Makers of semiconductor process tools need a wafer handling robot that carries 300 mm wafers between cassettes and stations in clean air at normal pressure. It lifts, turns and reaches in a straight line to and from its centre, and the hand keeps pointing along that line. Stations lie all round it, so it must always be free to take the shortest way.

When power fails, nothing may sink and no wafer may be let go. At power-up the robot must know where its arm points before it moves, because the hand may be inside a slot. Dust from its workings must not reach the wafers.

It hangs in a table by four M8 screws on a 234 mm square, or is bolted to a rail 60 mm high, open over its middle 170 mm, with four M5 screws, 232 by 36 mm apart. Service is from the side away from the rail. The existing controller supplies 48 V drives and 24 V through a 15-way D-sub and exchanges signals through a 37-way one. House vacuum is 85 kPa in 4 mm tube. The existing hands fit four 4-40 screws on a 35.3 mm circle and need vacuum and four wires; a spring closes their grip and vacuum opens it.

This is a premium product. The maker is a precision machine shop with skilled fitters. It buys no moulds, dies or special cutters.

| Target | Value |
|---|---|
| Volume | 300 a year |
| Payload at the wrist axis, hand included | 3.6 kg |
| Reach, centre to wrist axis | at least 320 mm |
| Lift travel | at least 325 mm |
| Lift speed | 254 mm/s |
| Turning | 360°/s, without end |
| Body in plan | within 285 x 285 mm |
| Body below its upper mounting face | at most 650 mm |
| Tool face over that face, lift down | at most 115 mm |
| Mass | at most 40 kg |

The designer's answer:

**What the loads amount to**

The arm works level, so gravity loads only the lift and the bearings. The payload weighs 35 N. At a reach of 355.6 mm it tilts the shoulder with 12.6 N m, or about 16 N m with the arm's own weight. Swung at full reach, its inertia is 3.6 × 0.356² = 0.46 kg m². I estimate the moving column, motors and arm at 17.5 kg, so the lift carries 21.1 kg, or 207 N.

**Three motors, and none in the arm**

Radial motion with a fixed heading could come from a motor at each joint. An elbow motor even 40 mm tall would raise the tool face from 103 to 143 mm over the mounting face, and the limit is 115. A 0.5 kg wrist motor would add 0.06 kg m² at full reach, and its cables would have to turn endlessly.

Instead, two equal links of 177.8 mm are driven from the centre. A belt from 104 to 52 teeth turns the elbow, and one from 26 to 52 teeth turns the wrist back by half. With the elbow motor held and the upper arm turning, the wrist runs on a radial line and the hand keeps its heading. With both motors turning alike, the arm swings.

**Direct drive at the shoulder**

A geared motor would be smaller, but one arc minute of backlash is 0.1 mm at the wrist. I use two frameless ring motors, 130 mm across, 4.5 N m rated and 10 N m peak, one above and one below a common web. At 10 N m the payload alone would gain 22 rad/s², so even with the links' own inertia a straight arm should reach 360°/s in under half a second.

At the elbow the peak is 5 N m, which is 201 N at the drum's 24.8 mm pitch radius. The belt is set to 150 N, so its slack run keeps about 50 N.

The outer spindle turns on two 55 x 72 mm bearings with centres 40 mm apart: 16 N m / 0.040 m = 400 N each from tilt. The belt pulls the other way with 300 N, 69 mm above the lower bearing, so with the arm folded and empty the upper one takes about 300 × 69 / 40 = 520 N. The inner spindle runs inside the same support. Each has an absolute ring encoder. One turn of the elbow motor relative to the upper arm is two turns of the elbow and one of the wrist, so the two readings fix the arm's whole pose.

**A lift that holds without power**

A toothed-belt lift on a 20 mm pulley would need 2.1 N m just to hold 207 N. A ball screw of 5 mm lead needs 0.16 N m. A 100 W servo motor gives 360 N rated through it, and 254 mm/s is 3050 rpm.

A vacuum cylinder of 50 mm bore with a 10 mm rod stands inside the column and lifts 1885 mm² × 0.085 MPa = 160 N. The motor then carries only about 47 N, yet it still holds everything if the vacuum is lost. The 0.4 N m brake is keyed to the screw itself, so once closed it holds the load even with a broken belt. It holds 2π × 0.4 / 0.005 = 503 N. While any motor is driven the brake is open, and the lift's only encoder sits on its motor; by that alone, a belt that breaks then could let the column sink unnoticed. So the screw has a turn sensor of its own: an inductive one, in a ring on the brake, sees two flats on the screw, which give four edges a turn. When screw and motor differ by two edges, the base board cuts the brake's current and opens the controller's safety loop. With the lift at rest that takes at most half a turn, or 2.5 mm. But the sensor can't tell which way the screw turns: if the belt breaks on a slow rise, the falling screw's edges pass for rising ones at first, and I estimate that the column can sink up to 2.25 turns, or 11 mm, before the counts differ by two. The drop until the brake bites is to be tested.

Two size 15 rails carry the column on four blocks. Slotted sensors trip 1 mm beyond the travel and urethane bumpers stand 7 mm beyond it. At the top of its travel the carriage stops 11.3 mm under the flange.

**Keeping dirt below the wafers**

The sinking column pushes air out: π × 0.084² × 0.254 = 5.6 L/s. A fan in the base, good for 7 L/s against 400 Pa, draws air down through the 1 mm gap round the column and out through a HEPA cartridge, so the gap should not blow out even at full speed: filter, neck and grille take 290 Pa at 5.6 L/s. Grille, fan and filter come out downward as one.

**Thin links, stiff joints**

The links are milled from 6061 plate, 27 and 24 mm thick with their covers and 1.5 mm apart. Elbow and wrist use the same post, drum and pair of 20 x 32 mm bearings. These have centres only 12 mm apart, because height is scarce: the payload's 6.3 N m at the elbow makes 523 N on each, before belt pull and the forearm's own weight. Flanged idlers on slides tighten the belts. Each link's cover is split, so the tensioner can be reached with the next link in place.

**Vacuum and wires through endless joints**

At each joint a spring presses an acetal plunger on a flat, and a small slip ring lies round it. In both links an aluminium bridge holds the seal face and the brushes, and carries tube and lead over the belt. The tool's current is held to 0.25 A, half the slip rings' rating.

Two flat cables and one tube climb the balance cylinder and hang in a rolling loop of about 27 mm radius up to the column. A board there passes on the encoder signals, and shorts the ring motors' windings when the brake output is off.

**How the pieces are made**

At 300 a year no mould or die pays. Base, flange, links and carriage are milled from 6061, and all but the carriage are anodised. Column and motor housing are turned. Spindles, bearing support, posts and drums are turned from 303 stainless; the outer spindle's bearing and rotor seats are cut in one chucking. Shell, back cover and the base's sheet covers are laser-cut 304; the first two are rolled. The belt grooves are wire-eroded, since no form hob is bought.

Bearing spacers are ground in pairs, so the bearings keep their own preload. Rails, screw, motors, brake, encoders, bearings, belts, slip rings, fan, valve and regulator are bought.

**Assembly and service**

The base takes its board, manifold and exhaust unit, then the spine with its rails, the carriage, the lift drive and the column. Motors, spindles, encoders, deck and balance cylinder are joined and plugged on the bench, and lowered into the column as one cartridge. Shell and flange follow, then the arm from shoulder to hand. The hand turns 5° each way on its drum and is clamped on its radial line.

For service the back cover lifts off away from the rail. The motors can be drawn up 160 mm with the arm on, until their board stands clear.

**Check against the brief**

- Volume, 300 a year: met in method; no made piece needs a mould or die. Cost is not costed.
- Payload, 3.6 kg: lift and motors carry it by the sums above. The sag is to be tested; I expect it to close the 1.5 mm gap between the links by up to 0.7 mm.
- Reach: met, 355.6 mm (at least 320).
- Lift travel: met, 362 mm (at least 325).
- Lift speed, 254 mm/s: met by calculation, at 207 N against 360 N without vacuum help.
- Turning, 360°/s without end: met by calculation; at 4.5 N m for 2 A the ring motors' back-EMF is then about 14 V of the 48 V, and no turning joint has a stop.
- Plan: met, 257 x 255 mm over the flange and vacuum fittings (at most 285 x 285).
- Body below the upper mounting face: met, 581.5 mm (at most 650).
- Tool face, lift down: met, 102.8 mm (at most 115).
- Mass: 36 kg by estimate (at most 40), to be weighed.
- Mountings, controller plugs, vacuum and hand: met, with M8 threads on a 234 mm square, M5 holes 232 x 36 mm apart, 15- and 37-way D-subs, 4 mm fittings, and 4-40 threads on a 35.3 mm circle round a vacuum port and a four-way socket. Base and shell bulge 13 mm past the rail's face into its opening, and the flange above stands 16.5 mm past it, so what carries the rail must leave that room. The fan's outlet needs free space under the base.
- Power failure: the lift holds, 503 N against 207 N, once the brake has closed; the drop until then must be worked out from its closing time, and measured. The gripper valve closes and vents, so the hand's spring keeps the wafer; a plain suction hand would let go.
- Pose at power-up: met for the arm. The lift has no absolute encoder, so the arm must draw back before the lift seeks its sensor.
- Clean air: to be tested. The fan isn't shown to draw from the links, where belts, brushes and seals wear; if their dust gets out, the joints need suction or seals.
- Service side: missed. Valve, regulator, base board, brake and lift motor are reached from the back, after thirty screws, but the filter and the lift belt come out downward and the ring motors upward. Before release the buyer must accept both ways out, or a layout must be worked out that brings filter, belt and motors out at the back; the model doesn't have one.

The weak spots are my own trades, and stay open. Shoulder and elbow have no mechanical brake, so shorted windings slow the arm but do not lock it; its coasting must be worked out, and the buyer asked whether it needs brakes. The short bearing span at elbow and wrist gives away stiffness for height, and a hand that is heavy far in front of the wrist will add to the sag, so the buyer must give its centre of mass. The balance cylinder's foot is bonded into the base, so changing it is slow; a screwed foot would mend that, but isn't drawn.

design.py (build123d, millimetres) builds the pieces and their assembly, and ends with product, the parts list, where each made piece names the folder of its shop programs. Its other words: bodies: what moves as one, the first standing still; joins: how the copies of a body hold; joints: a tree, each at 0 in the pose drawn; stops: copies that meet at the end of a range; couples: gears, screws, belts and cables; springs: their two ends; cables: drawn only; order: each copy with the way it comes from, and how far; show: about six seconds of the product at work; stands: false if it is held, hung or bolted down; mounted: what a wall, door or bench holds; yearly: how many are made in a year; spec: the ratings, loads, sizes and flows of such a product; drives: what moves each axis; tools: tool points with their payload; unit: two parts of one bought reducer or screw. Part 1 of 5:

FILE: design.py
"""Atmospheric robot for 300 mm wafers: a lift, two coaxial direct drives and a two-link belt arm."""

import math
from dataclasses import dataclass
from functools import cache

from build123d import *


# ---------------------------------------------------------------- Axes and pose
LINK = 177.8
LIFT_TRAVEL, LOWEST_FACE = 362, 684.3
SENSOR_PAST, BUMPER_PAST = 1, 7  # beyond each end of the travel; the drive stops the lift from full speed in 3.3
HEADING, FOLD = -87, 81.5  # the hand's radial line, and each link's angle to it

# ---------------------------------------------------------------- Outside
BODY_R, SHELL_T = 247.7 / 2, 1.2
BASE_W, BASE_H, BASE_FRONT, BASE_BLEND = 242, 62, 111, 30  # round behind
NOTCH_X, NOTCH_W, NOTCH_H = -66.5, 35, 28
WALL_HOLE_X, WALL_HOLE_Z, EAR_T = 116, (13, 49), 6
EAR_POCKET = (36, 48, 11)  # room for the wall screws' heads: length, height, depth
EARTH_HOLE = (102, -90)
FLANGE_W, FLANGE_Z, FLANGE_T = 255, 559, 22.5
FLANGE_RIM, FLANGE_RELIEF, FLANGE_HOLE, FLANGE_CORNER = 4.5, 16, 117, 21
FLANGE_BOSS_X, FLANGE_BOSS_W, FLANGE_BOSS_Y = 70, 21, (121.5, 112)
LIP_H, LIP_R = 3, 118  # the flange's lip inside the shell
SEAMS, SEAM_GAP, SEAM_ROW, STRIP_SPAN = (15, 155), 0.5, 2.5, 10  # the back cover's two seams, all in degrees
SEAM_EDGE = 0.3  # the sheets' outer edges are broken along the seams
STRIP_T, STRIP_END, SHELL_PITCH, SHELL_SCREWS, SHELL_HOLE = 4, 4, 50.8, 10, 4
SOCKET_ANGLE, SOCKET_Z, SOCKET_WINDOW = 205, 78, 25
GRIP_PORT_Z, BALANCE_PORT_Z = 145, 127
PLATE_ANGLE, PLATE_SPAN, PLATE_Z, PLATE_H, PLATE_T, RIVET_HOLE = 176, 30, 513, 38, 0.5, 2.1
COLUMN_R, COLUMN_TOP = 84, 619
ARM_Z, ARM_T, SHOULDER_R, TIP_R = 620, 27, 85, 30
KEEL_W, RELIEF_DEPTH, RELIEF_RIM = 44, 5, 2.5
ACCESS_X, ACCESS_L, ACCESS_W, ACCESS_T, ACCESS_EDGE = 160, 62, 30, 0.8, 0.3
COVER_SEAM_X, WRIST_SEAM_X, COVER_SEAM = 133, 128, 0.3  # between each link's two covers
PRY_NOTCH = (5, 3, 3.5)  # in the forearm's rim, to lift its cover: width, reach, depth
PLUG_R = 23  # the setting pin's hole beyond the elbow
LINK_GAP, WRIST_GAP, FOREARM_T, COVER_T = 1.5, 1, 24, 2.5  # the payload closes the links' gap by up to 0.7
WRIST_PLATE_T, HUB_SEAM, HUB_W, HUB_H, HUB_CORNER, HUB_EDGE = 2, 0.1, 59, 15, 13, 4
EDGE, CORNER_BREAK, POCKET_CORNER = 0.4, 0.5, 3.2

FOREARM_Z = ARM_Z + ARM_T + LINK_GAP
WRIST_Z = FOREARM_Z + FOREARM_T + WRIST_GAP
TOOL_Z = WRIST_Z + WRIST_PLATE_T + HUB_SEAM + HUB_H
LIFT_DOWN = round(TOOL_Z - LOWEST_FACE, 1)
LIFT_UP = LIFT_TRAVEL - LIFT_DOWN
SHELL_IN = BODY_R - SHELL_T
SEAT_R = SHELL_IN - 0.05
SHELL_H = FLANGE_Z - 0.4 - BASE_H

# ---------------------------------------------------------------- Frame and lift
DECK_Z, PAD_Z, WELL_R = 36, 65, 117
CHANNEL_END, PLUG_WINDOW, SHELL_LEAD_IN = 78, (25, 118), 0.8
EXHAUST_AT, EXHAUST_BORE, FAN_W, FAN_H, FAN_PITCH, FAN_OPENING = (0, -92), 55, 40, 28, 32, 38
FILTER_D, FILTER_L, FILTER_NECK, FILTER_BORE, HOLDER_H = 54, 130, (36, 8), 32, 12  # at the column's 5.6 l/s, filter, neck and grille take 290 Pa
GRILLE_Z, GRILLE_D, GRILLE_EAR, EAR_R, GRILLE_ANGLES, GRILLE_SLOT, GRILLE_PITCH = 4, 59, 11, 33.5, (15, 165), 5.4, 7.2
FAN_ANGLE, FAN_PLUG, FAN_PLUG_Z = 135, (8, 20), 16
MOTOR_OPENING, SCREW_OPENING, SCREW_END_ROOM = 40, 24, (15, 3)
SPINE_W, SPINE_FACE, SPINE_LAND, SPINE_H = 108, 93, 2, FLANGE_Z - PAD_Z
RECESS_W, RECESS_Y, CLIP_X, CLIP_Z = 50, 106, -18, (190, 330, 470)
SPINE_BOLTS = [(x, y) for s in (-1, 1) for x, y in ((15 * s, 107), (42 * s, 103))]
SPINE_DOWELS = [(-28, 104), (28, 104)]  # in base and flange the left one stands in a slot, the right one in a reamed hole
SPINE_DOWEL_D, SPINE_DOWEL_DEPTH = 5, 9
POSTS, POST_D = [(-36, -100), (36, -100)], 16
RAIL_X, RAIL_W, RAIL_H, RAIL_L, RAIL_PITCH, RAIL_Z = 38, 15, 12.5, 504, 60, 54.5  # size 15 profile rail
BLOCK_W, BLOCK_L, BLOCK_H, BLOCK_HOLES, BLOCK_PITCH = 34, 57, 24, 26, 63
CARRIAGE_Z, CARRIAGE_H, LAND_H, SPIGOT_H = 82, 110, 4, 16  # the land keeps the column's foot off the guide blocks
CARRIAGE_BACK, CARRIAGE_WALL, CARRIAGE_FRONT = SPINE_FACE - BLOCK_H, 12, -42
CARRIAGE_FLAT, CARRIAGE_IN, CARRIAGE_EAR = 79, 64, 74
BLOCK_Z = [CARRIAGE_Z + CARRIAGE_H - BLOCK_L / 2 - k * BLOCK_PITCH for k in (1, 0)]
DOG_Z, DOG_H, FLAG_X, BUMPER_X, BUMPER_W, BUMPER_L, BUMPER_H = 121, 30, -10, 10, 12, 14, 12
SCREW_AT, SCREW_LEAD, THRUST_TOP, THRUST_BEARING, TOP_BEARING = (100, 0), 5, 54, (12, 28, 8), (10, 19, 5)
NUT_Z, NUT_PCD, NUT_BODY, BRACKET_H, BRACKET_W, BRACKET_T = 125, 38, 28, 25, 72, 12
NUT_FLANGE_D, NUT_FLATS, NUT_FLANGE_T = 48, 40, 10
LIFT_TEETH, LIFT_CENTRES, LIFT_BELT_ANGLE, LIFT_BELT_Z, LIFT_BELT_W = 36, 77.5, 160, 16, 10
BELT_POCKET_Z, BELT_COVER_Z, SHEET_T = 30, 4, 1.5
MOTOR_PLATE, MOTOR_PCD, MOTOR_SLOTS = (72, 46, 6), 46, (28, 14)
RETAINER, RETAINER_BORE, RETAINER_BOLTS = (30, 48, 12), 23, (7, 18)
BRAKE_D, BRAKE_H, BRAKE_BORE, BRAKE_HUB, BRAKE_PCD = 40, 20, 14, 20, 34
SENSOR_RING, TURN_SENSOR, TURN_GAP, TURN_FLATS = (20, 40, 5), (3, 22), 0.4, 11  # the ring on the brake, the sensor in it, its gap to the screw, and the width over the screw's two flats
CYLINDER_AT, CYLINDER_D, CYLINDER_BORE, CYLINDER_Z, CYLINDER_TOP = (20, -38), 55, 50, 6, 417
VENT_ANGLE, VENT_D, VENT_Z = -60, 17, 3  # the cylinder breathes under its foot, inside the body
CLOCK_R, CLOCK_W, CLOCK_NOTCH, CLOCK_POCKET, CLOCK_SINK = 26.75, 3.1, 6, 13, 1.4  # dowels clock the cylinder in the base, and each collar on the cylinder
PISTON_Z, PISTON_H, ROD_D, CAP_T, CAP_PORT = 22, 14, 10, 4, (-17.5, 0)
COLLAR_Z, COLLAR_T, COLLAR_Y, LOOP_X, LOOP_Y = (215, 380), 12, (-39, -14), -36, 41.5
CLAMP, CLAMP_PITCH = (43, 8, 10), 35
FLAT_X, FLAT_W, POWER_T, SIGNAL_T, TUBE_X, TUBE_D = -39, 20.5, 2, 1.5, -24.5, 4  # the loop: two screened flat cables, one on the other, and the vacuum tube
GROMMET_BORE, GROMMET_HOLE, GROMMET_L, POST_GROMMET_L, POST_GROMMET_UP = 6, 7, 12, (16, 7), 4.7
MANIFOLD_X, MANIFOLD, MANIFOLD_FOOT_X, PASSAGE_X = -102, (36, 36, 100), -108.5, -92
VALVE_Z, VALVE_OUT_Z, REGULATOR_Z, REGULATOR_OUT_Z = 154, 151, 114, 113
BOARD_AT, BOARD, BOARD_T, SPACER_H, BOARD_BOLTS = (-48, 13), (60, 122), 1.6, 6, [(3, -56), (25, -56), (3, 56), (25, 56), (25, 0)]
DSUBS = {"J1": (15, -25, 39.2, 33.3, (26.2, 9.3), 28.8), "J2": (37, 34, 69.3, 63.5, (54.8, 7.9), 59.1)}  # ways, y, flange, screws, shell's outside, cut-out
DSUB_CUT_W = 11.4
SOCKET_R, SOCKET_HOLE, SOCKET_BRACKET = 112, 12.2, (24, 15, 56)

# ---------------------------------------------------------------- Column and motors
COLUMN_Z, COLUMN_BORE, HOUSING_SEAT = CARRIAGE_Z + CARRIAGE_H + LAND_H, 156, 160
COLUMN_DECK_T, STANDOFF_L = 10, 35
CARRIAGE_ANGLES, DECK_ANGLES, HOUSING_ANGLES = (-22, 22, 55, 125, 158, 202), (90, 210, 270), range(30, 360, 60)
SERVICE_ANGLES, SERVICE_DOWN = (0, 60, 180), 8  # where three of the housing's screws hold the deck when the motors are drawn up
ENCODER_BOARD, ENCODER_BOLTS = (116, 58), [(x, y) for x in (-35, 35) for y in (-23, 3)]
CENTRE_D, CENTRE_FOOT, CENTRE_BORE, CENTRE_WINDOW_UP, BOARD_SLOT = 12, 11, 7, 32, 14
WEB_Z, WEB_T, HOUSING_D, HOUSING_HALF, HOUSING_RIM = 542.5, 7, 144, 47.5, 18
STATOR_D, STATOR_BORE, STACK, STACK_FROM_WEB = 130, 100, 20, 19.5
STATOR_KEYWAY, STATOR_KEY_UP, STACK_ROOM = (4.05, 1.5), 5, 0.7  # a stack may be one lamination high or low
ROTOR_D, ROTOR_BORE, ROTOR_H = 98.6, 84, 24
CLAMP_T, CLAMP_R, HEAD_ANGLE, HEAD_SPREAD, LEAD_ANGLE, NOTCH_ANGLE = 4, 68.5, 150, 8, 195, 173
SCALE_D, SCALE_BORE, SCALE_T, SCALE_FROM_WEB, SCALE_FLANGE_D, SCALE_FLANGE_T = 120, 96, 2, 57.5, 104, 4
SCALE_NECK, SCALE_LAND, SCALE_GLUE = 95, 98, 0.5  # the glass lies on a land, and silicone under its face holds it
SCALE_PILOT, SCALE_PILOT_L = SCALE_BORE - 0.08, 1.5  # centres the glass, and leaves the hub room to grow by 50 K
OUTER_BEARING, INNER_BEARING = (55, 72, 9), (30, 42, 7)
OUTER_SHOULDER_D, OUTER_LIP_D, INNER_SHOULDER_D, INNER_LIP_D = 60, 65, 33.6, 37  # each bears on one ring only
SUPPORT_Z, SUPPORT_TOP, SUPPORT_PILOT, SUPPORT_BOLT_R = WEB_Z + WEB_T / 2, 612, 56, 37
OUTER_BEARING_Z, SPINDLE_Z, SPINDLE_BOLT_R, SPINDLE_RING_R = 563, 560, 42, 39
INNER_Z, INNER_TOP, INNER_BORE, INNER_BOLT_R, HUB_BOLT_R, CAP_BOLT_R = 527, 630, 16, 11, 19.5, 24.25
INNER_BEARING_Z, INNER_SPAN, SPINDLE_NUT_Z, SPINDLE_NUT, SPINDLE_PITCH = 538.5, 52, 617, (45, 7), 1.5  # KM 6 lock nut, M30 x 1.5

# ---------------------------------------------------------------- Inside the arm
SHOULDER_TEETH, DRUM_TEETH, POST_TEETH, BELT_W = 104, 52, 26, 8
ARM_WALL, ARM_FLOOR, ARM_WELL, FOREARM_FLOOR, FOREARM_LIP = 2.5, 8.5, 5, 5, 1.3
JOINT_BEARING, JOINT_SPAN, IDLER_BEARING = (20, 32, 7), 5, (5, 11, 5)
POST_SINK, POST_FOOT, POST_FOOT_H, POST_SPIGOT, POST_BORE, POST_BOLT_R, POST_TOP_R = 1.5, 23, 4.5, 2, 7, 6.8, 7.5
DRUM_H, DRUM_NECK, DRUM_PILOT, DRUM_BOLT_R, DRUM_RING_T = 17, 47, 35.5, 20.5, 2.5
TRIM = 5  # degrees each way that the hand can be set on its drum; the belt's teeth lie 6.9 apart
BELT_UP = 4  # a belt runs this far over its link's floor
IDLER_D, SLIDE, SLIDE_BOLTS, SLIDE_TRAVEL = 20, (36, 14, 2), [(-14, 0), (14, 0)], 3
UPPER_IDLER, FORE_IDLER = (63, -29.5), (60, -4.6)  # where each belt is tight: 150 N in the upper arm, 120 N in the forearm
WAY_W, WAY_DEPTH, WAY_FROM = 5, 3, 122
GUARD_X, GUARD, GUARD_SINK = 152.5, (27, 10, 0.5), 0.6  # a strip roofs the way where the drum turns over it
UNION_D, UNION_L, UNION_BORE, UNION_FLAT = 8, 11.5, 5, 3.1
UNION_SET, UNION_SCREW_DOWN = 1, (3.5, 6, 2.7)  # the shoulder's union is set for height by this much each way; each post's set screw, under its top
SEAL_Z, BRIDGE_T, BRIDGE_DOWN, UNION_PORT = 1, 3, 3.2, 1.2  # a bridge's underside lies SEAL_Z over the slip ring and BRIDGE_DOWN under the cover
UNION_ROOM = SEAL_Z + BRIDGE_DOWN
BRIDGE_PLAN = [(-6, -5), (22, -5), (52, 10), (68, 10), (90, 4.5), (92.5, 15), (86, 27.2), (42, 27.2), (10, 12), (-6, 12)]  # it passes the forearm's idler
TROUGH = [(3, 4), (9, 4), (9, -2), (21, -2), (51, 12.5), (69, 12.5), (97, 5.5), (98.5, 11.3), (69.7, 18.5), (49.5, 18.5), (25.5, 7.2), (3, 7.2)]
TROUGH_DEPTH, SMALL_CORNER, LINK_TUBE_D, LINK_PLUG, LINK_PLUG_AT = 2.3, 1.4, 2, (12, 3.4, 1.6), (60, 16.7)
BRIDGE_AT, BRIDGE_PAD, BRIDGE_BOLT_X, BRIDGE_DOWEL_X = (68, 23.5), (35, 12, 3.3), 7, 14
SLIP_RING, BRUSH_R, BRUSH_BLOCK = (6, 15, 0.8), 3.2, (8, 5.3, 2)
NIPPLE_D, NIPPLE_L, NIPPLE_IN, NIPPLE_Z, PASSAGE_PLUG_L = 1.5, 9, 4, 1.7, 4
HUB_CEILING, TOOL_PCD, TOOL_SOCKET_R = 5, 35.3, 11.3  # four 4-40 UNC holes for the end effector
TOOL_PILOT, TOOL_PIN, TOOL_PIN_R = (14, 2), (4, 6), 27  # H7 pilot and pin hole, after the manner of ISO 9409-1

PRESS, SLIP, BOND = 0.02, 0.03, 0.05  # on the diameter: interference, a pilot's play, and the gap for adhesive
SLOT_PLAY, SLOT_TRAVEL, SLOT_DEPTH = 0.02, 0.6, 4  # across and along the slot of a dowel that only clocks a piece, and its depth in post and hub
NIP = 0.8  # the gap under a block that clamps a bearing pair: thrust retainer, post pulley and post cap
RING_NIP = 0.2  # the gap under a thin ring or cap, which bears on its bearing only; its screws go in crosswise, M3 to 0.4 N m and M2.5 to 0.25

CYLINDER_SEAT, NUT_SEAT = (d + 0.1 for d in (CYLINDER_D, NUT_BODY))
COLLAR_BORE, POST_SEAT, STATOR_SEAT = (d + 0.04 for d in (CYLINDER_D, POST_FOOT, STATOR_D))
UPPER_COVER_Z = ARM_Z + ARM_T - COVER_T
SCREW_BOSS_Z, THRUST_FOOT = THRUST_TOP - NIP, THRUST_TOP - 2 * THRUST_BEARING[2]
COLUMN_DECK_Z = WEB_Z - HOUSING_HALF - CLAMP_T - STANDOFF_L - COLUMN_DECK_T
CENTRE_WINDOW_Z = COLUMN_DECK_Z + CENTRE_WINDOW_UP
JOINT_STACK = 2 * JOINT_BEARING[2] + JOINT_SPAN
POST_TOP = POST_FOOT_H + JOINT_STACK
POST_H = POST_TOP - POST_SPIGOT - NIP
PULLEY_H = ARM_T + LINK_GAP + FOREARM_T - COVER_T - UNION_ROOM - (ARM_FLOOR - POST_SINK + POST_TOP)
POST_CAP_H = TOOL_Z - HUB_CEILING - UNION_ROOM - (FOREARM_Z + FOREARM_FLOOR - POST_SINK + POST_TOP)
CENTRE_L = UPPER_COVER_Z - UNION_ROOM - SLIP_RING[2] - UNION_SET - COLUMN_DECK_Z
ROD_L = COLUMN_DECK_Z - PISTON_Z - PISTON_H
MOTOR_Z = DECK_Z + MOTOR_PLATE[2]
BOARD_Z = DECK_Z + SHEET_T + SPACER_H
ENCODER_BOARD_Z = COLUMN_DECK_Z + COLUMN_DECK_T + SPACER_H

# Plugs on the boards: kind, ways, x, y, direction. Those of one kind and size on a board share their pin-out.
BASE_PLUGS = {
    "J3": ("Power plug", 4, 22, -18, 90),  # lift motor
    "J4": ("Small plug", 2, 22, 12, 90),  # brake
    "J5": ("Signal plug", 8, 22, 31, 90),  # lift encoder
    "J6": ("Power plug", 7, 8, -34, 90),  # shoulder and elbow motors
    "J7": ("Ribbon plug", 16, 8, 2, 90),  # their encoders and braking relays, and the tool's wires
    "J8": ("Signal plug", 3, 8, 31, 90),  # lower limit
    "J9": ("Signal plug", 3, 8, 44, 90),  # upper limit
    "J10": ("Signal plug", 2, -6, -20, 90),  # valve
    "J11": ("Signal plug", 3, -6, -32, 90),  # vacuum switch
    "J12": ("Signal plug", 4, -6, -45, 90),  # prealigner socket
    "J13": ("Signal plug", 3, 22, -40, 90),  # fan, on the outer pins
    "J14": ("Signal plug", 3, -6, 22, 90),  # turn sensor
}
ENCODER_PLUGS = {
    "J1": ("Side power plug", 7, -40, 20, 0),
    "J2": ("Side ribbon plug", 16, -8, 21, 0),
    "J3": ("Side power plug", 4, -49, -19.5, 90),  # shoulder motor
    "J4": ("Side plug", 6, -51, -0.5, 90),  # shoulder read head
    "J5": ("Side power plug", 4, 49, 19.5, -90),  # elbow motor
    "J6": ("Side plug", 6, 51, 0.5, -90),  # elbow read head
    "J7": ("Signal plug", 4, 22, 16, 90),  # tool wires
}
PIN_PITCH, PIN_HOLE, PIN_ROW = 3.96, 1.7, {"Power plug": 0.55, "Side power plug": -6.75}
PLUG_KINDS = {  # series, length for each way and for the two ends, width, height
    "Power plug": ("3.96 pitch, 10 A", PIN_PITCH, 0, 8.5, 14),
    "Ribbon plug": ("2.54 pitch, 1 A", 1.27, 7.6, 9, 13),
    "Signal plug": ("2.5 pitch, 3 A", 2.5, 2.4, 5.8, 9.8),
    "Small plug": ("2.0 pitch, 2 A", 2, 1.9, 4.5, 8),
    "Side power plug": ("3.96 pitch, 10 A, side entry", PIN_PITCH, 0, 13, 9),
    "Side ribbon plug": ("2.54 pitch, 1 A, side entry", 1.27, 7.6, 13, 9),
    "Side plug": ("2.5 pitch, 3 A, side entry", 2.5, 2.4, 11.5, 6),
}

THREAD_PITCH = {2: 0.4, 2.5: 0.45, 2.845: 0.635, 3: 0.5, 4: 0.7, 5: 0.8, 6: 1, 8: 1.25}
CLEARANCE = {2: 2.4, 2.5: 2.9, 3: 3.4, 4: 4.5, 5: 5.5, 6: 6.6, 8: 9}
COUNTERBORE = {2.5: 5.3, 3: 6, 4: 8, 5: 9.5, 6: 11}
CAP_HEAD = {2: 3.8, 2.5: 4.5, 3: 5.5, 4: 7, 5: 8.5, 6: 10}
FLAT_HEAD, DRILL_POINT = 2.24, 140
UP = (Align.CENTER, Align.CENTER, Align.MIN)
DOWN = (Align.CENTER, Align.CENTER, Align.MAX)


# ================================================================ Drawing aids
def polar(r, angle, about=(0, 0)):
    return about[0] + r * math.cos(math.radians(angle)), about[1] + r * math.sin(math.radians(angle))


def circle_of(r, count, start=0, about=(0, 0)):
    return [polar(r, start + 360 * k / count, about) for k in range(count)]


def corners_of(x, y, about=(0, 0)):
    return [(about[0] + i * x, about[1] + j * y) for i, j in ((1, 1), (-1, 1), (-1, -1), (1, -1))]


def on_top(z, points):
    return [Pos(x, y, z) for x, y in points]


def on_underside(z, points):
    return [Pos(x, y, z) * Rot(180, 0, 0) for x, y in points]


def on_side(facing, points):
    return [Pos(*p) * Rot(0, 0, facing) * Rot(0, 90, 0) for p in points]


def on_rim(r, z, angles):
    return [on_side(a, [(*polar(r, a), z)])[0] for a in angles]


def moved(place, points):
    return [tuple((place * Pos(x, y)).position)[:2] for x, y in points]


def spun(points):
    """The solid that an outline of (radius, z) sweeps about Z."""
    return Solid.revolve(Face(Wire.make_polygon([(r, 0, z) for r, z in points])), 360, Axis.Z)


def seat(d, depth, lead=0.5):
    """The room of a bore below z = 0, with its lead-in."""
    return spun([(0, 0), (d / 2 + lead, 0), (d / 2, -lead), (d / 2, -depth), (0, -depth)])


@dataclass
class Holes:
    """A row of a hole table. Each place lies in the mouth, with its z out of the metal."""

    name: str
    places: list
    d: float
    depth: float
    through: bool = False
    thread: float = 0
    thread_depth: float = 0
    reamed: bool = False
    counterbore: tuple = ()
    countersink: float = 0
    seat: float = 0

    def cutter(self):
        r, steps = self.d / 2, []
        if self.counterbore:
            wide, deep = self.counterbore
            steps = [(wide / 2, 0), (wide / 2, -deep), (r, -deep)]
        elif self.countersink:
            steps = [(self.countersink / 2, 0), (r, r - self.countersink / 2)]
        elif self.thread and self.through:
            r = self.thread / 2
        elif self.thread:
            steps = [(self.thread / 2, 0), (self.thread / 2, -self.thread_depth), (r, -self.thread_depth)]
        point = 0 if self.through else r / math.tan(math.radians(DRILL_POINT / 2))
        mouth, *steps = steps or [(r, 0)]
        return spun([(0, 0.2), (mouth[0], 0.2), mouth, *steps, (r, -self.depth), (0, -self.depth - point)])

    def seats(self, at=Location()):
        """Where the screws' heads bear, with the piece standing at that place."""
        return [at * p * Pos(0, 0, -self.seat) for p in self.places]


def tapped(name, places, m, depth, through=False):
    pitch = THREAD_PITCH[m]
    return Holes(name, places, round((m - pitch) * 20) / 20, depth if through else depth + 3 * pitch, through, m, depth)


def clear(name, places, m, depth, sunk=0):
    return Holes(name, places, CLEARANCE[m], depth, True, counterbore=(COUNTERBORE[m], sunk) if sunk else (), seat=sunk)


def countersunk(name, places, m, depth, sunk=0.05):
    return Holes(name, places, CLEARANCE[m], depth, True, countersink=round(FLAT_HEAD * m + 2 * sunk, 2), seat=sunk)


def reamed(name, places, d, depth, through=False):
    return Holes(name, places, d, depth, through, reamed=True)


def table(*rows):
    return {row.name: row for row in rows}


def drill(holes):
    """Cuts a hole table into the piece that is being built."""
    for row in holes.values():
        with Locations(row.places):
            add(row.cutter(), mode=Mode.SUBTRACT)


def dowel_slot(d, at, angle=0):
    """The plan of a slot for a dowel that clocks a piece. It points to the hole or pilot that centres the piece."""
    with BuildSketch() as plan:
        with Locations(at):
            SlotCenterToCenter(SLOT_TRAVEL, d + SLOT_PLAY, rotation=angle)
    return plan.sketch


def corners(sketch, outer=True):
    """The outer or the inner corners of a sketch; where the outline runs on smoothly there is none."""
    found = []
    for face in sketch.faces():
        for vertex in face.vertices():
            here = Vector(*vertex)
            ways = [e % 0 if (e @ 0 - here).length < 1e-4 else -(e % 1) for e in face.edges() if min((e @ t - here).length for t in (0, 1)) < 1e-4]
            between = sum(ways, Vector())
            if len(ways) == 2 and between.length > 0.02 and face.is_inside(here + between.normalized() * 0.05) == outer:
                found.append(vertex)
    return found


def as_milled(sketch, r):
    """What a cutter of that radius reaches of each of a sketch's faces."""
    return [Face(face.outer_wire().offset_2d(-r).offset_2d(r)) for face in sketch.faces()]


def tapered(r0, r1, length):
    """Two circles on the x axis and the tangents between them."""
    angle = 90 - math.degrees(math.asin((r0 - r1) / length))
    a, b = polar(r0, angle), polar(r1, angle, (length, 0))
    with BuildSketch() as plan:
        with BuildLine():
            ThreePointArc(a, (-r0, 0), (a[0], -a[1]))
            Line((a[0], -a[1]), (b[0], -b[1]))
            ThreePointArc((b[0], -b[1]), (length + r1, 0), b)
            Line(b, a)
        make_face()
    return plan.sketch


def half_section(profile, edge=EDGE):
    """A turned piece's half section from its corners (diameter, z). Outer corners are chamfered by edge, or by a third
    number; a negative one is a radius."""
    points = [(p[0] / 2, p[1]) for p in profile]
    with BuildSketch() as section:
        with BuildLine():
            Polyline(*points, close=True)
        make_face()
        outer = [Vector(*v) for v in corners(section.sketch) if v.X > 0]
        for point, corner in zip(points, profile):
            size = corner[2] if len(corner) > 2 else edge * any((v - Vector(point)).length < 1e-4 for v in outer)
            vertex = section.vertices().sort_by_distance(point)[0]
            if size > 0:
                chamfer(vertex, size)
            elif size < 0:
                fillet(vertex, -size)
    return Plane.XZ * section.sketch


def turned(profile, holes=None, edge=EDGE):
    with BuildPart() as piece:
        revolve(half_section(profile, edge), Axis.Z)
        drill(holes or {})
    return piece.part


def sleeve(bore, d, length):
    return [(bore, 0), (d, 0), (d, length), (bore, length)]


@dataclass
class Belt:
    """A timing belt: pitch and back; how far a pulley's tips lie under its pitch diameter; its grooves' depth and width at the root."""

    pitch: float
    back: float
    under: float
    depth: float
    root: float

    def tip(self, teeth):
        return round(teeth * self.pitch / math.pi - self.under, 2)

    def radius(self, teeth):
        return teeth * self.pitch / math.pi / 2

    def width(self, over_root):
        return self.root + 2 * over_root * math.tan(math.radians(GROOVE_FLANK))

    def grooves(self, teeth):
        mouth = self.width(self.depth + EDGE) / 2
        with BuildSketch() as plan:
            with PolarLocations(self.tip(teeth) / 2, teeth):
                Polygon((-self.depth, -self.root / 2), (EDGE, -mouth), (EDGE, mouth), (-self.depth, self.root / 2), align=None)
        return plan.sketch


LIFT_BELT, GROOVE_FLANK = Belt(2.5, 0.6, 0.5, 1, 0.82), 25  # T2.5 to DIN 7721
ARM_BELT = Belt(3, 0.8, 0.41, 1.1, 1.5)  # AT3 to ISO 17396, in zero-gap grooves: each is the belt's tooth
LIFT_TIP = LIFT_BELT.tip(LIFT_TEETH)
SHOULDER_TIP, DRUM_TIP, POST_TIP = map(ARM_BELT.tip, (SHOULDER_TEETH, DRUM_TEETH, POST_TEETH))


def belt_line(belt, wheels, out):
    """The closed line round wheels (centre, radius), anticlockwise, out from the belt's toothed side; a negative radius presses on its back."""
    radii = [r + out if r > 0 else r - belt.back + out for _, r in wheels]
    spans = []
    for i, (a, _) in enumerate(wheels):
        j = (i + 1) % len(wheels)
        b = wheels[j][0]
        angle = math.degrees(math.atan2(b[1] - a[1], b[0] - a[0]) - math.acos((radii[i] - radii[j]) / math.dist(a, b)))
        spans.append((Vector(polar(radii[i], angle, a)), Vector(polar(radii[j], angle, b))))
    with BuildLine() as line:
        for (start, end), (onward, _) in zip(spans, spans[1:] + spans[:1]):
            Line(start, end)
            TangentArc(end, onward, tangent=end - start)
    return Wire(line.edges())


def meshed_drum():
    """How far the wrist drum stands turned from the hand's line, with a whole number of teeth on the fore belt's straight run."""
    small, large, tooth = ARM_BELT.radius(POST_TEETH), ARM_BELT.radius(DRUM_TEETH), 360 / DRUM_TEETH
    lean = math.asin((large - small) / LINK)
    leaves = math.pi / 2 + lean
    groove = leaves + (small * (math.radians(-2 * FOLD) - leaves) + LINK * math.cos(lean)) / large
    return (math.degrees(groove) + FOLD + tooth / 2) % tooth - tooth / 2


# ================================================================ Places
LIFT_DRIVE = Pos(*SCREW_AT) * Rot(0, 0, LIFT_BELT_ANGLE)
MOTOR_AT = polar(LIFT_CENTRES, LIFT_BELT_ANGLE, SCREW_AT)
AT_EXHAUST = Pos(*EXHAUST_AT)
FAN_PLUG_AT = polar(EAR_R, FAN_ANGLE, EXHAUST_AT)
CLOCK_AT = polar(CLOCK_R, 0, CYLINDER_AT)
VENT_AT = polar(CYLINDER_D / 2, VENT_ANGLE, CYLINDER_AT)
SHOULDER = Pos(0, 0, ARM_Z) * Rot(0, 0, HEADING - FOLD)
ELBOW = SHOULDER * Pos(LINK, 0, FOREARM_Z - ARM_Z) * Rot(0, 0, 2 * FOLD)
WRIST = ELBOW * Pos(LINK, 0, WRIST_Z - FOREARM_Z) * Rot(0, 0, -FOLD)

# ================================================================ Frame
SPINE_SLOT = dowel_slot(SPINE_DOWEL_D, SPINE_DOWELS[0])
COVER_BOLTS = [(x, s * y) for x, y in ((40, 27), (92, 23)) for s in (-1, 1)]
PLATE_BOLTS = [(x + BOARD_AT[0], y + BOARD_AT[1]) for x, y in BOARD_BOLTS]
MANIFOLD_BOLTS = [(MANIFOLD_FOOT_X, -9), (MANIFOLD_FOOT_X, 9)]
BRACKET_BOLTS = [(SOCKET_R - 10, -6), (SOCKET_R - 10, 6)]
FAN_BOLTS = corners_of(FAN_PITCH / 2, FAN_PITCH / 2)
HOLDER_BOLTS, GRILLE_BOLTS = moved(Rot(0, 0, FAN_ANGLE), FAN_BOLTS), [polar(EAR_R, a) for a in GRILLE_ANGLES]
BASE_HOLES = table(
    clear("Frame screws", on_underside(0, SPINE_BOLTS + POSTS + MANIFOLD_BOLTS), 6, PAD_Z, 40),
    reamed("Spine dowel", on_top(PAD_Z, SPINE_DOWELS[1:]), SPINE_DOWEL_D, SPINE_DOWEL_DEPTH),
    tapped("Retainer screws", on_top(SCREW_BOSS_Z, corners_of(*RETAINER_BOLTS, SCREW_AT)), 4, 9),
    tapped("Motor plate screws", on_top(DECK_Z, moved(LIFT_DRIVE, corners_of(*MOTOR_SLOTS, (LIFT_CENTRES, 0)))), 4, 8),
    tapped("Board screws", on_top(DECK_Z, PLATE_BOLTS), 3, 8),
    tapped("Socket bracket screws", on_top(DECK_Z, moved(Rot(0, 0, SOCKET_ANGLE), BRACKET_BOLTS)), 3, 8),
    tapped("Belt cover screws", on_underside(BELT_COVER_Z, moved(LIFT_DRIVE, COVER_BOLTS)), 3, 7),
    tapped("Grille screws", on_underside(GRILLE_Z, moved(AT_EXHAUST, GRILLE_BOLTS)), 3, 7),
    Holes("Fan plug", on_underside(FAN_PLUG_Z, [FAN_PLUG_AT]), FAN_PLUG[0], DECK_Z - FAN_PLUG_Z, True),
    reamed("Cylinder dowel", on_top(CYLINDER_Z, [CLOCK_AT]), 3 - PRESS, 4),
    tapped("Earth screw", on_top(BASE_H, [EARTH_HOLE]), 6, 12),
    Holes("Wall screws", on_side(-90, [(s * WALL_HOLE_X, -BASE_FRONT, z) for s in (-1, 1) for z in WALL_HOLE_Z]), 5.5, EAR_T, True, countersink=7.5),
)


def belt_cover_plan(play):
    with BuildSketch() as plan:
        add(tapered(21 - play, 33 - play, 38))
        with Locations(((38 + LIFT_CENTRES) / 2, 0)):
            SlotCenterToCenter(LIFT_CENTRES - 38, 2 * (33 - play))
    return plan.sketch


def spoke(angle, width):
    """A slot from the exhaust's axis out to one of the grille's ears."""
    with BuildSketch() as plan:
        SlotArc(Edge.make_line((0, 0), polar(EAR_R, angle)), width)
    return plan.sketch


def grille_plan(play):
    with BuildSketch() as plan:
        Circle(GRILLE_D / 2 - play)
        for angle in (*GRILLE_ANGLES, FAN_ANGLE):
            add(spoke(angle, GRILLE_EAR - 2 * play))
    return plan.sketch


def make_base():
    with BuildPart() as base:
        with BuildSketch() as plan:
            Circle(BODY_R)
            Rectangle(BASE_W, BASE_FRONT, align=(Align.CENTER, Align.MAX))
            fillet(corners(plan.sketch_local, outer=False), BASE_BLEND)
            fillet(corners(plan.sketch_local), CORNER_BREAK)
        extrude(amount=BASE_H)
        chamfer(base.edges().group_by(Axis.Z)[-1], EDGE)
        Cylinder(SEAT_R, PAD_Z, align=UP)  # centres the shell
        chamfer(base.edges().group_by(Axis.Z)[-1], SHELL_LEAD_IN)
        with BuildSketch(Plane.XY.offset(SCREW_BOSS_Z), mode=Mode.PRIVATE) as well:  # with pads for spine, posts and manifold
            Circle(WELL_R)
            with Locations((0, SPINE_FACE + 0.5 + 20)):  # the rails run down in front of it
                Rectangle(SPINE_W + 4, 40, mode=Mode.SUBTRACT)
            with Locations((MANIFOLD_FOOT_X - 6, 0)):
                Rectangle(MANIFOLD[0] + 3, MANIFOLD[1] + 4, mode=Mode.SUBTRACT)
            with Locations([(x, y - 10) for x, y in POSTS]):
                SlotCenterToCenter(20, POST_D + 4, rotation=90, mode=Mode.SUBTRACT)
        extrude(as_milled(well.sketch, 8.5), amount=PAD_Z - SCREW_BOSS_Z, dir=(0, 0, 1), mode=Mode.SUBTRACT)
        with BuildSketch(Plane.XY.offset(DECK_Z), mode=Mode.PRIVATE) as deep:  # round the ball screw's boss
            add(well.sketch_local)
            with Locations((SCREW_AT[0] + 6, SCREW_AT[1])):
                RectangleRounded(RETAINER[0] + 20, RETAINER[1] + 2, 8, mode=Mode.SUBTRACT)
        extrude(as_milled(deep.sketch, 8.5), amount=SCREW_BOSS_Z - DECK_Z, dir=(0, 0, 1), mode=Mode.SUBTRACT)
        with BuildSketch() as channel:  # the notch runs in under the connectors
            with Locations((NOTCH_X, CHANNEL_END)):
                Rectangle(NOTCH_W, CHANNEL_END + BODY_R + 5, align=(Align.CENTER, Align.MAX))
            fillet(channel.vertices().group_by(Axis.Y)[-1], 8.5)
        extrude(amount=NOTCH_H, mode=Mode.SUBTRACT)
        with BuildSketch():  # window for the plugs
            with Locations((NOTCH_X, BOARD_AT[1])):
                RectangleRounded(*PLUG_WINDOW, 6.5)
        extrude(amount=DECK_Z, mode=Mode.SUBTRACT)
        extrude(AT_EXHAUST * grille_plan(0), amount=GRILLE_Z, dir=(0, 0, 1), mode=Mode.SUBTRACT)  # grille, fan and filter come out downward as one
        extrude(AT_EXHAUST * spoke(FAN_ANGLE, FAN_PLUG[0] + 1), amount=FAN_PLUG_Z, dir=(0, 0, 1), mode=Mode.SUBTRACT)
        with Locations(EXHAUST_AT):
            Cylinder(EXHAUST_BORE / 2, PAD_Z, align=UP, mode=Mode.SUBTRACT)
        extrude(LIFT_DRIVE * belt_cover_plan(0), amount=BELT_COVER_Z, mode=Mode.SUBTRACT)
        extrude(LIFT_DRIVE * tapered(18, 22, LIFT_CENTRES), amount=BELT_POCKET_Z, mode=Mode.SUBTRACT)
        chamfer(base.faces().sort_by(Axis.Z)[0].edges(), EDGE)
        with Locations(MOTOR_AT):
            Cylinder(MOTOR_OPENING / 2, DECK_Z, align=UP, mode=Mode.SUBTRACT)
        with Locations(SCREW_AT):
            Cylinder(SCREW_OPENING / 2, SCREW_BOSS_Z, align=UP, mode=Mode.SUBTRACT)
        with Locations((*SCREW_AT, SCREW_BOSS_Z)):
            add(seat(THRUST_BEARING[1], SCREW_BOSS_Z - THRUST_FOOT), mode=Mode.SUBTRACT)
        with Locations((*CYLINDER_AT, DECK_Z)):
            add(seat(CYLINDER_SEAT, DECK_Z - CYLINDER_Z), mode=Mode.SUBTRACT)
        with Locations((*VENT_AT, VENT_Z)):
            Cylinder(VENT_D / 2, DECK_Z - VENT_Z, align=UP, mode=Mode.SUBTRACT)
        with Locations((*CLOCK_AT, CYLINDER_Z)):
            Cylinder(CLOCK_POCKET / 2, DECK_Z - CYLINDER_Z, align=UP, mode=Mode.SUBTRACT)
        for side in (-1, 1):
            with BuildSketch(Plane.YZ.offset(side * BASE_W / 2)):
                with Locations((-BASE_FRONT + EAR_T + EAR_POCKET[0] / 2, BASE_H / 2)):
                    RectangleRounded(*EAR_POCKET[:2], POCKET_CORNER)
            extrude(amount=-side * EAR_POCKET[2], mode=Mode.SUBTRACT)
            chamfer(base.edges(Select.LAST).filter_by_position(Axis.X, side * BASE_W / 2 - 0.1, side * BASE_W / 2 + 0.1), EDGE)
        extrude(Pos(0, 0, PAD_Z) * SPINE_SLOT, amount=-SPINE_DOWEL_DEPTH, mode=Mode.SUBTRACT)
        drill(BASE_HOLES)
    return base.part


def make_belt_cover():
    with BuildPart() as cover:
        extrude(belt_cover_plan(0.5), amount=SHEET_T)
        with Locations(COVER_BOLTS):
            Hole(CLEARANCE[3] / 2)
    return cover.part


def make_filter_grille():  # carries fan and filter
    with BuildPart() as grille:
        with BuildSketch():
            add(grille_plan(0.4))
            for y in (GRILLE_PITCH * k for k in range(-2, 3)):
                with Locations((0, y)):
                    SlotCenterToCenter(round(2 * math.sqrt(((FAN_OPENING - GRILLE_SLOT) / 2) ** 2 - y**2)), GRILLE_SLOT, mode=Mode.SUBTRACT)
        extrude(amount=SHEET_T)
        with Locations(GRILLE_BOLTS + HOLDER_BOLTS):
            Hole(CLEARANCE[3] / 2)
    return grille.part


FILTER_HOLDER = sleeve(FILTER_NECK[0], FILTER_D, HOLDER_H)
FILTER_HOLDER_HOLES = table(tapped("Fan screws", on_underside(0, HOLDER_BOLTS), 3, 7))


def make_filter_holder():  # on the fan's inlet; the filter's neck is pushed into it
    return turned(FILTER_HOLDER, FILTER_HOLDER_HOLES, 0.8)


RAIL_BOLTS = [RAIL_L / 2 + RAIL_PITCH * (k - 3.5) for k in range(8)]
SENSOR_Z, BUMPER_Z, RECESS_Z = ((DOG_Z - LIFT_DOWN - past, DOG_Z + DOG_H + LIFT_UP + past) for past in (SENSOR_PAST, BUMPER_PAST + BUMPER_L / 2, BUMPER_PAST + BUMPER_L))
SENSOR_BOLTS = (-9.5, 9.5)
SHELL_BOLT_Z = [BASE_H + SHELL_H / 2 + SHELL_PITCH * (k - (SHELL_SCREWS - 1) / 2) for k in range(SHELL_SCREWS)]
SPINE_HOLES = table(
    tapped("Rail screws", on_side(-90, [(s * RAIL_X, SPINE_FACE, RAIL_Z - PAD_Z + z) for s in (-1, 1) for z in RAIL_BOLTS]), 4, 11),
    tapped("Sensor screws", on_side(-90, [(FLAG_X + x, RECESS_Y, z - PAD_Z) for z in SENSOR_Z for x in SENSOR_BOLTS]), 3, 6.5),
    tapped("Bumper screws", on_side(-90, [(BUMPER_X, RECESS_Y, z - PAD_Z) for z in BUMPER_Z]), 3, 6),
    tapped("Back cover screws", on_side(90, [(0, SEAT_R, z - PAD_Z) for z in SHELL_BOLT_Z]), 3, 6),
    tapped("End screws", on_underside(0, SPINE_BOLTS) + on_top(SPINE_H, SPINE_BOLTS), 6, 12),
    reamed("Dowels", on_underside(0, SPINE_DOWELS) + on_top(SPINE_H, SPINE_DOWELS), SPINE_DOWEL_D - PRESS, 8),
)


def make_spine():
    with BuildPart() as spine:
        with BuildSketch():
            Circle(SEAT_R)
            with Locations((0, SPINE_FACE)):
                Rectangle(SPINE_W, 40, align=(Align.CENTER, Align.MIN), mode=Mode.INTERSECT)
            with Locations((-RAIL_X + RAIL_W / 2, SPINE_FACE)):  # the left rail bears on this land, the right one clears it
                Rectangle(2 * RAIL_X - RAIL_W - 0.5, SPINE_LAND, align=(Align.MIN, Align.MAX))
        extrude(amount=SPINE_H)
        with BuildSketch(Plane.XZ.offset(-RECESS_Y)):  # its end walls back the bumpers
            with Locations((0, RECESS_Z[0] - PAD_Z)):
                RectangleRounded(RECESS_W, RECESS_Z[1] - RECESS_Z[0], 8.5, align=(Align.CENTER, Align.MIN))
        extrude(amount=RECESS_Y - SPINE_FACE + SPINE_LAND, mode=Mode.SUBTRACT)
        drill(SPINE_HOLES)
    return spine.part


TIE_POST = [(0, 0), (POST_D, 0), (POST_D, SPINE_H), (0, SPINE_H)]
TIE_POST_HOLES = table(tapped("End screws", on_underside(0, [(0, 0)]) + on_top(SPINE_H, [(0, 0)]), 6, 12))


def make_tie_post():
    return turned(TIE_POST, TIE_POST_HOLES)


TOP_BEARING_UP, TOP_FLOAT, TOP_SEAT = 1, 1.5, TOP_BEARING[1] + SLIP  # the outer ring slides in its seat as the screw grows
TOP_BEARING_DEPTH = TOP_BEARING_UP + TOP_BEARING[2] + TOP_FLOAT
TABLE_BOLTS, TABLE_THREAD = corners_of(FLANGE_HOLE, FLANGE_HOLE), 8
FLANGE_HOLES = table(
    tapped("Table screws", on_underside(0, TABLE_BOLTS), TABLE_THREAD, FLANGE_T, through=True),
    tapped("Bracket screws", on_underside(0, corners_of(FLANGE_BOSS_X + 1, FLANGE_BOSS_Y[0])), 5, 10),
    reamed("Bracket dowels", on_underside(0, corners_of(FLANGE_BOSS_X + 1, FLANGE_BOSS_Y[1])), 5, 10),
    clear("Frame screws", on_top(FLANGE_T, SPINE_BOLTS + POSTS), 6, FLANGE_T, 7),
    reamed("Spine dowel", on_underside(0, SPINE_DOWELS[1:]), SPINE_DOWEL_D, SPINE_DOWEL_DEPTH),
)


def make_top_flange():
    inside = FLANGE_W - 2 * FLANGE_RIM
    with BuildPart() as flange:
        with BuildSketch():
            RectangleRounded(FLANGE_W, FLANGE_W, CORNER_BREAK)
        extrude(amount=FLANGE_T)
        Hole(COLUMN_R + 1)
        with BuildSketch(mode=Mode.PRIVATE) as relief:
            Rectangle(inside, inside)
            Circle(BODY_R, mode=Mode.SUBTRACT)
            with Locations(corners_of(FLANGE_W / 2, FLANGE_W / 2)):
                RectangleRounded(2 * FLANGE_CORNER, 2 * FLANGE_CORNER - 6, 9, mode=Mode.SUBTRACT)
            with Locations((-FLANGE_BOSS_X, 0), (FLANGE_BOSS_X, 0)):
                Rectangle(FLANGE_BOSS_W, FLANGE_W, mode=Mode.SUBTRACT)
            Rectangle(FLANGE_W, 50, mode=Mode.SUBTRACT)
            Rectangle(50, FLANGE_W, mode=Mode.SUBTRACT)
        extrude(as_milled(relief.sketch, POCKET_CORNER), amount=FLANGE_RELIEF, dir=(0, 0, 1), mode=Mode.SUBTRACT)
        chamfer([*flange.edges().group_by(Axis.Z)[0], *flange.edges().group_by(Axis.Z)[-1]], EDGE)
        with BuildSketch():  # centres the shell
            Circle(SEAT_R)
            Circle(LIP_R, mode=Mode.SUBTRACT)
            Rectangle(SPINE_W + 2, FLANGE_W, align=(Align.CENTER, Align.MIN), mode=Mode.SUBTRACT)
        extrude(amount=-LIP_H)
        chamfer(flange.edges().group_by(Axis.Z)[0], SHELL_LEAD_IN)
        extrude(SPINE_SLOT, amount=SPINE_DOWEL_DEPTH, mode=Mode.SUBTRACT)
        with Locations(on_underside(0, [SCREW_AT])):  # the ball screw's top bearing
            add(seat(TOP_SEAT, TOP_BEARING_DEPTH), mode=Mode.SUBTRACT)
            Cylinder(SCREW_END_ROOM[0] / 2, TOP_BEARING_DEPTH + SCREW_END_ROOM[1], align=DOWN, mode=Mode.SUBTRACT)
        drill(FLANGE_HOLES)
        for d, mouths in ((TABLE_THREAD, on_underside(0, TABLE_BOLTS) + on_top(FLANGE_T, TABLE_BOLTS)), (COUNTERBORE[6], FLANGE_HOLES["Frame screws"].places)):
            with Locations(mouths):
                add(spun([(0, 0), (d / 2 + EDGE, 0), (0, -d / 2 - EDGE)]), mode=Mode.SUBTRACT)
    return flange.part


RIVETS = [(PLATE_ANGLE + s * (PLATE_SPAN / 2 - 2), PLATE_Z + t * (PLATE_H / 2 - 4)) for s in (-1, 1) for t in (-1, 1)]
SHELL_ROWS, BACK_ROWS = (SEAMS[0] - SEAM_ROW, SEAMS[1] + SEAM_ROW), (SEAMS[0] + SEAM_ROW, SEAMS[1] - SEAM_ROW)
STRIP_Z, STRIP_H = BASE_H + STRIP_END, SHELL_H - 2 * STRIP_END
STRIP_HOLES = table(tapped("Screws", [p for z in SHELL_BOLT_Z for p in on_rim(SHELL_IN, z - STRIP_Z, (-SEAM_ROW, SEAM_ROW))], 3, STRIP_T, through=True))

# Rolled sheets: inner radius, thickness, height, first and last angle, and openings (angle, height, diameter)
SHELL = (SHELL_IN, SHELL_T, SHELL_H, SEAMS[1] + SEAM_GAP / 2, SEAMS[0] + 360 - SEAM_GAP / 2, [
    (SOCKET_ANGLE, SOCKET_Z - BASE_H, SOCKET_WINDOW),
    *[(180, z - BASE_H, 9) for z in (GRIP_PORT_Z, BALANCE_PORT_Z)],
    *[(a, z - BASE_H, RIVET_HOLE) for a, z in RIVETS],
    *[(a, z - BASE_H, SHELL_HOLE) for a in SHELL_ROWS for z in SHELL_BOLT_Z],
])
BACK_COVER = (SHELL_IN, SHELL_T, SHELL_H, SEAMS[0] + SEAM_GAP / 2, SEAMS[1] - SEAM_GAP / 2, [
    *[(a, z - BASE_H, SHELL_HOLE) for a in BACK_ROWS for z in SHELL_BOLT_Z],
    *[(90, z - BASE_H, SHELL_HOLE) for z in SHELL_BOLT_Z],
])
SEAM_STRIP = (SHELL_IN - STRIP_T, STRIP_T, STRIP_H, -STRIP_SPAN / 2, STRIP_SPAN / 2, [])
NAME_PLATE = (BODY_R, PLATE_T, PLATE_H, PLATE_ANGLE - PLATE_SPAN / 2, PLATE_ANGLE + PLATE_SPAN / 2, [(a, z - PLATE_Z + PLATE_H / 2, RIVET_HOLE) for a, z in RIVETS])

def rolled(r, thickness, height, start, end, openings, holes=None, edge=0):
    with BuildPart() as sheet:
        with BuildSketch(Plane.XZ.rotated((0, 0, start))):
            with Locations((r, 0)):
                Rectangle(thickness, height, align=(Align.MIN, Align.MIN))
        revolve(axis=Axis.Z, revolution_arc=end - start)
        if edge:
            chamfer(sheet.edges().filter_by(Axis.Z).sort_by_distance((0, 0, 0))[-2:], edge)
        for angle, z, d in openings:
            with Locations(on_rim(r, z, [angle])):
                Cylinder(d / 2, 4 * SHELL_T, mode=Mode.SUBTRACT)
        drill(holes or {})
    return sheet.part


def make_shell():  # stays on for service, and keeps the seam strips
    return rolled(*SHELL, edge=SEAM_EDGE)


def make_back_cover():  # lifts straight off, away from the wall, and opens on valve, regulator, board, brake and lift motor
    return rolled(*BACK_COVER, edge=SEAM_EDGE)


def make_seam_strip():
    return rolled(*SEAM_STRIP, STRIP_HOLES)


def make_name_plate():
    return rolled(*NAME_PLATE)


# ================================================================ Lift
BLOCK_PLACES = [Pos(s * RAIL_X, SPINE_FACE, z) * Rot(0, 180 * (s < 0), 0) for s in (-1, 1) for z in BLOCK_Z]  # their grease nipples face outward
BLOCK_BOLTS = [(x, z) for s in (-1, 1) for h in BLOCK_Z for x, z in corners_of(BLOCK_HOLES / 2, BLOCK_HOLES / 2, (s * RAIL_X, h - CARRIAGE_Z))]
DOG_BOLTS = [(BUMPER_X, DOG_H / 2 + z) for z in (-8, 8)]
WING_BOLTS = corners_of(30, 6.5, (0, BRACKET_H / 2))
LAND_TOP = CARRIAGE_H + LAND_H
CARRIAGE_HOLES = table(
    clear("Block screws", on_side(90, [(x, CARRIAGE_BACK, z) for x, z in BLOCK_BOLTS]), 4, CARRIAGE_WALL),
    clear("Dog screws", on_side(90, [(x, CARRIAGE_BACK, DOG_Z - CARRIAGE_Z + z) for x, z in DOG_BOLTS]), 5, CARRIAGE_WALL),
    tapped("Bracket screws", on_side(0, [(CARRIAGE_FLAT, y, NUT_Z - CARRIAGE_Z + z) for y, z in WING_BOLTS]), 5, 10),
    tapped("Column screws", on_rim(COLUMN_BORE / 2, LAND_TOP + SPIGOT_H / 2, CARRIAGE_ANGLES), 4, 8),
)


def make_carriage():
    inner_back = CARRIAGE_BACK - CARRIAGE_WALL
    with BuildPart() as carriage:
        with BuildSketch() as plan:
            Circle(COLUMN_R)
            with Locations((0, CARRIAGE_FRONT)):
                Rectangle(2 * CARRIAGE_FLAT, CARRIAGE_BACK - CARRIAGE_FRONT, align=(Align.CENTER, Align.MIN), mode=Mode.INTERSECT)
            with Locations((0, CARRIAGE_BACK)):
                Rectangle(2 * CARRIAGE_EAR, 40, align=(Align.CENTER, Align.MAX))
            fillet(corners(plan.sketch_local, outer=False), 9)
        extrude(amount=CARRIAGE_H)
        with BuildSketch(Plane.XY.offset(CARRIAGE_H)):  # land under the column's foot
            add(plan.sketch)
            Circle(COLUMN_R - 1, mode=Mode.INTERSECT)
        extrude(amount=LAND_H)
        with BuildSketch(Plane.XY.offset(LAND_TOP)):  # spigot in the column
            add(plan.sketch)
            Circle(COLUMN_BORE / 2 - 0.03, mode=Mode.INTERSECT)
        extrude(amount=SPIGOT_H)
        with BuildSketch():
            with Locations((0, inner_back)):
                RectangleRounded(2 * CARRIAGE_IN, 130, 9, align=(Align.CENTER, Align.MAX))
        extrude(amount=LAND_TOP + SPIGOT_H, mode=Mode.SUBTRACT)
        with BuildSketch(Plane.XY.offset(LAND_TOP)):  # takes the spigot's thin tips off
            Rectangle(2 * COLUMN_R, 2 * COLUMN_R)
            Rectangle(2 * COLUMN_R, 74, mode=Mode.SUBTRACT)
            with Locations((0, CARRIAGE_BACK)):
                Rectangle(100, 40, mode=Mode.SUBTRACT)
        extrude(amount=SPIGOT_H, mode=Mode.SUBTRACT)
        drill(CARRIAGE_HOLES)
    return carriage.part


NUT_BOLTS = [polar(NUT_PCD / 2, a) for a in (45, 90, 135, 225, 270, 315)]  # DIN 69051 flange
BRACKET_FACE = CARRIAGE_FLAT - SCREW_AT[0]
NUT_BRACKET_HOLES = table(
    tapped("Nut screws", on_underside(0, NUT_BOLTS), 5, 12),
    clear("Wing screws", on_side(0, [(BRACKET_FACE + BRACKET_T, y, z) for y, z in WING_BOLTS]), 5, BRACKET_T),
)


def make_nut_bracket():
    with BuildPart() as bracket:
        with BuildSketch():
            Circle(NUT_FLANGE_D / 2)
            Rectangle(-BRACKET_FACE, NUT_FLANGE_D, align=(Align.MAX, Align.CENTER))
            with Locations((BRACKET_FACE, 0)):
                Rectangle(BRACKET_T, BRACKET_W, align=(Align.MIN, Align.CENTER))
                Rectangle(NUT_FLATS, BRACKET_W, align=(Align.MIN, Align.CENTER), mode=Mode.INTERSECT)
        extrude(amount=BRACKET_H)
        with Locations(on_underside(0, [(0, 0)])):
            add(seat(NUT_SEAT, BRACKET_H), mode=Mode.SUBTRACT)
        drill(NUT_BRACKET_HOLES)
    return bracket.part


DOG_BODY, DOG_FLAG, DOG_LUG = 19, 29, 35  # heights over the carriage's back
STOP_DOG_HOLES = table(tapped("Dog screws", on_underside(0, DOG_BOLTS), 5, 10))


def make_stop_dog():
    with BuildPart() as dog:
        with BuildSketch():
            with Locations((FLAG_X - 1, 0)):
                Rectangle(BUMPER_X + BUMPER_W / 2 - FLAG_X + 1, DOG_H, align=(Align.MIN, Align.MIN))
        extrude(amount=DOG_BODY)
        with Locations((FLAG_X, DOG_H / 2)):
            Box(2, DOG_H, DOG_FLAG, align=UP)
        with Locations((BUMPER_X, DOG_H / 2)):
            Box(BUMPER_W, DOG_H, DOG_LUG, align=UP)
        drill(STOP_DOG_HOLES)
    return dog.part


BRAKE_BOLTS = circle_of(BRAKE_PCD / 2, 4, 45)
RETAINER_HOLES = table(
    clear("Screws", on_top(RETAINER[2], corners_of(*RETAINER_BOLTS)), 4, RETAINER[2], 4.5),
    tapped("Brake screws", on_top(RETAINER[2], BRAKE_BOLTS), 3, 7),
)


def make_bearing_retainer():  # clamps the thrust bearings and carries the brake
    with BuildPart() as retainer:
        with BuildSketch():
            RectangleRounded(*RETAINER[:2], 6)
            Circle(RETAINER_BORE / 2, mode=Mode.SUBTRACT)
        extrude(amount=RETAINER[2])
        drill(RETAINER_HOLES)
    return retainer.part


SENSOR_RING_HOLES = table(
    clear("Screws", on_top(SENSOR_RING[2], BRAKE_BOLTS), 3, SENSOR_RING[2]),
    Holes("Turn sensor", on_rim(SENSOR_RING[1] / 2, SENSOR_RING[2] / 2, [90]), TURN_SENSOR[0] + BOND, (SENSOR_RING[1] - SENSOR_RING[0]) / 2 + 0.5, True),
)


def make_sensor_ring():  # lies on the brake, under its screws, and holds the screw's turn sensor
    return turned(sleeve(*SENSOR_RING), SENSOR_RING_HOLES, 0.2)


MOTOR_BOLTS = circle_of(MOTOR_PCD / 2, 4, 45)  # 40 mm servo flange
MOTOR_PLATE_HOLES = table(tapped("Motor screws", on_top(MOTOR_PLATE[2], MOTOR_BOLTS), 4, MOTOR_PLATE[2], through=True))


def make_motor_plate():
    with BuildPart() as plate:
        with BuildSketch():
            RectangleRounded(*MOTOR_PLATE[:2], 4)
            Circle(15.03, mode=Mode.SUBTRACT)
            with Locations(corners_of(*MOTOR_SLOTS)):  # to tension the belt
                SlotCenterToCenter(4, CLEARANCE[4], mode=Mode.SUBTRACT)
        extrude(amount=MOTOR_PLATE[2])
        drill(MOTOR_PLATE_HOLES)
    return plate.part


SCREW_PULLEY_Z, SCREW_PULLEY_FACE, KEY, KEYWAY_TO = 14, 14, (3, 14), 7.4  # DIN 6885 key
SCREW_PULLEY_BORE, SCREW_PULLEY_L, SCREW_HUB, SCREW_HUB_TOP, THRUST_SHOULDER = THRUST_BEARING[0] + SLIP, 24, 22, 22.5, 17
SCREW_PULLEY = [
    (SCREW_PULLEY_BORE, 0), (LIFT_TIP, 0), (LIFT_TIP, SCREW_PULLEY_FACE, 0), (SCREW_HUB, SCREW_PULLEY_FACE), (SCREW_HUB, SCREW_HUB_TOP),
    (THRUST_SHOULDER, SCREW_HUB_TOP), (THRUST_SHOULDER, SCREW_PULLEY_L, 0.2), (SCREW_PULLEY_BORE, SCREW_PULLEY_L),
]


def make_screw_pulley():
    with BuildPart() as pulley:
        revolve(half_section(SCREW_PULLEY), Axis.Z)
        extrude(LIFT_BELT.grooves(LIFT_TEETH), amount=SCREW_PULLEY_FACE, mode=Mode.SUBTRACT)
        Box(KEYWAY_TO, KEY[0], 60, align=(Align.MIN, Align.CENTER, Align.CENTER), mode=Mode.SUBTRACT)
    return pulley.part


CYLINDER_L, CAP_SCREW_DOWN, CAP_ANGLES = CYLINDER_TOP - CYLINDER_Z, 5, (60, -60, 120, -120)
BALANCE_TUBE = sleeve(CYLINDER_BORE, CYLINDER_D, CYLINDER_L)
BALANCE_TUBE_HOLES = table(clear("Cap screws", on_rim(CYLINDER_D / 2, CYLINDER_L - CAP_SCREW_DOWN, CAP_ANGLES), 3, 3))
CLOCK_Z = [z + COLLAR_T / 2 - CYLINDER_Z for z in COLLAR_Z]
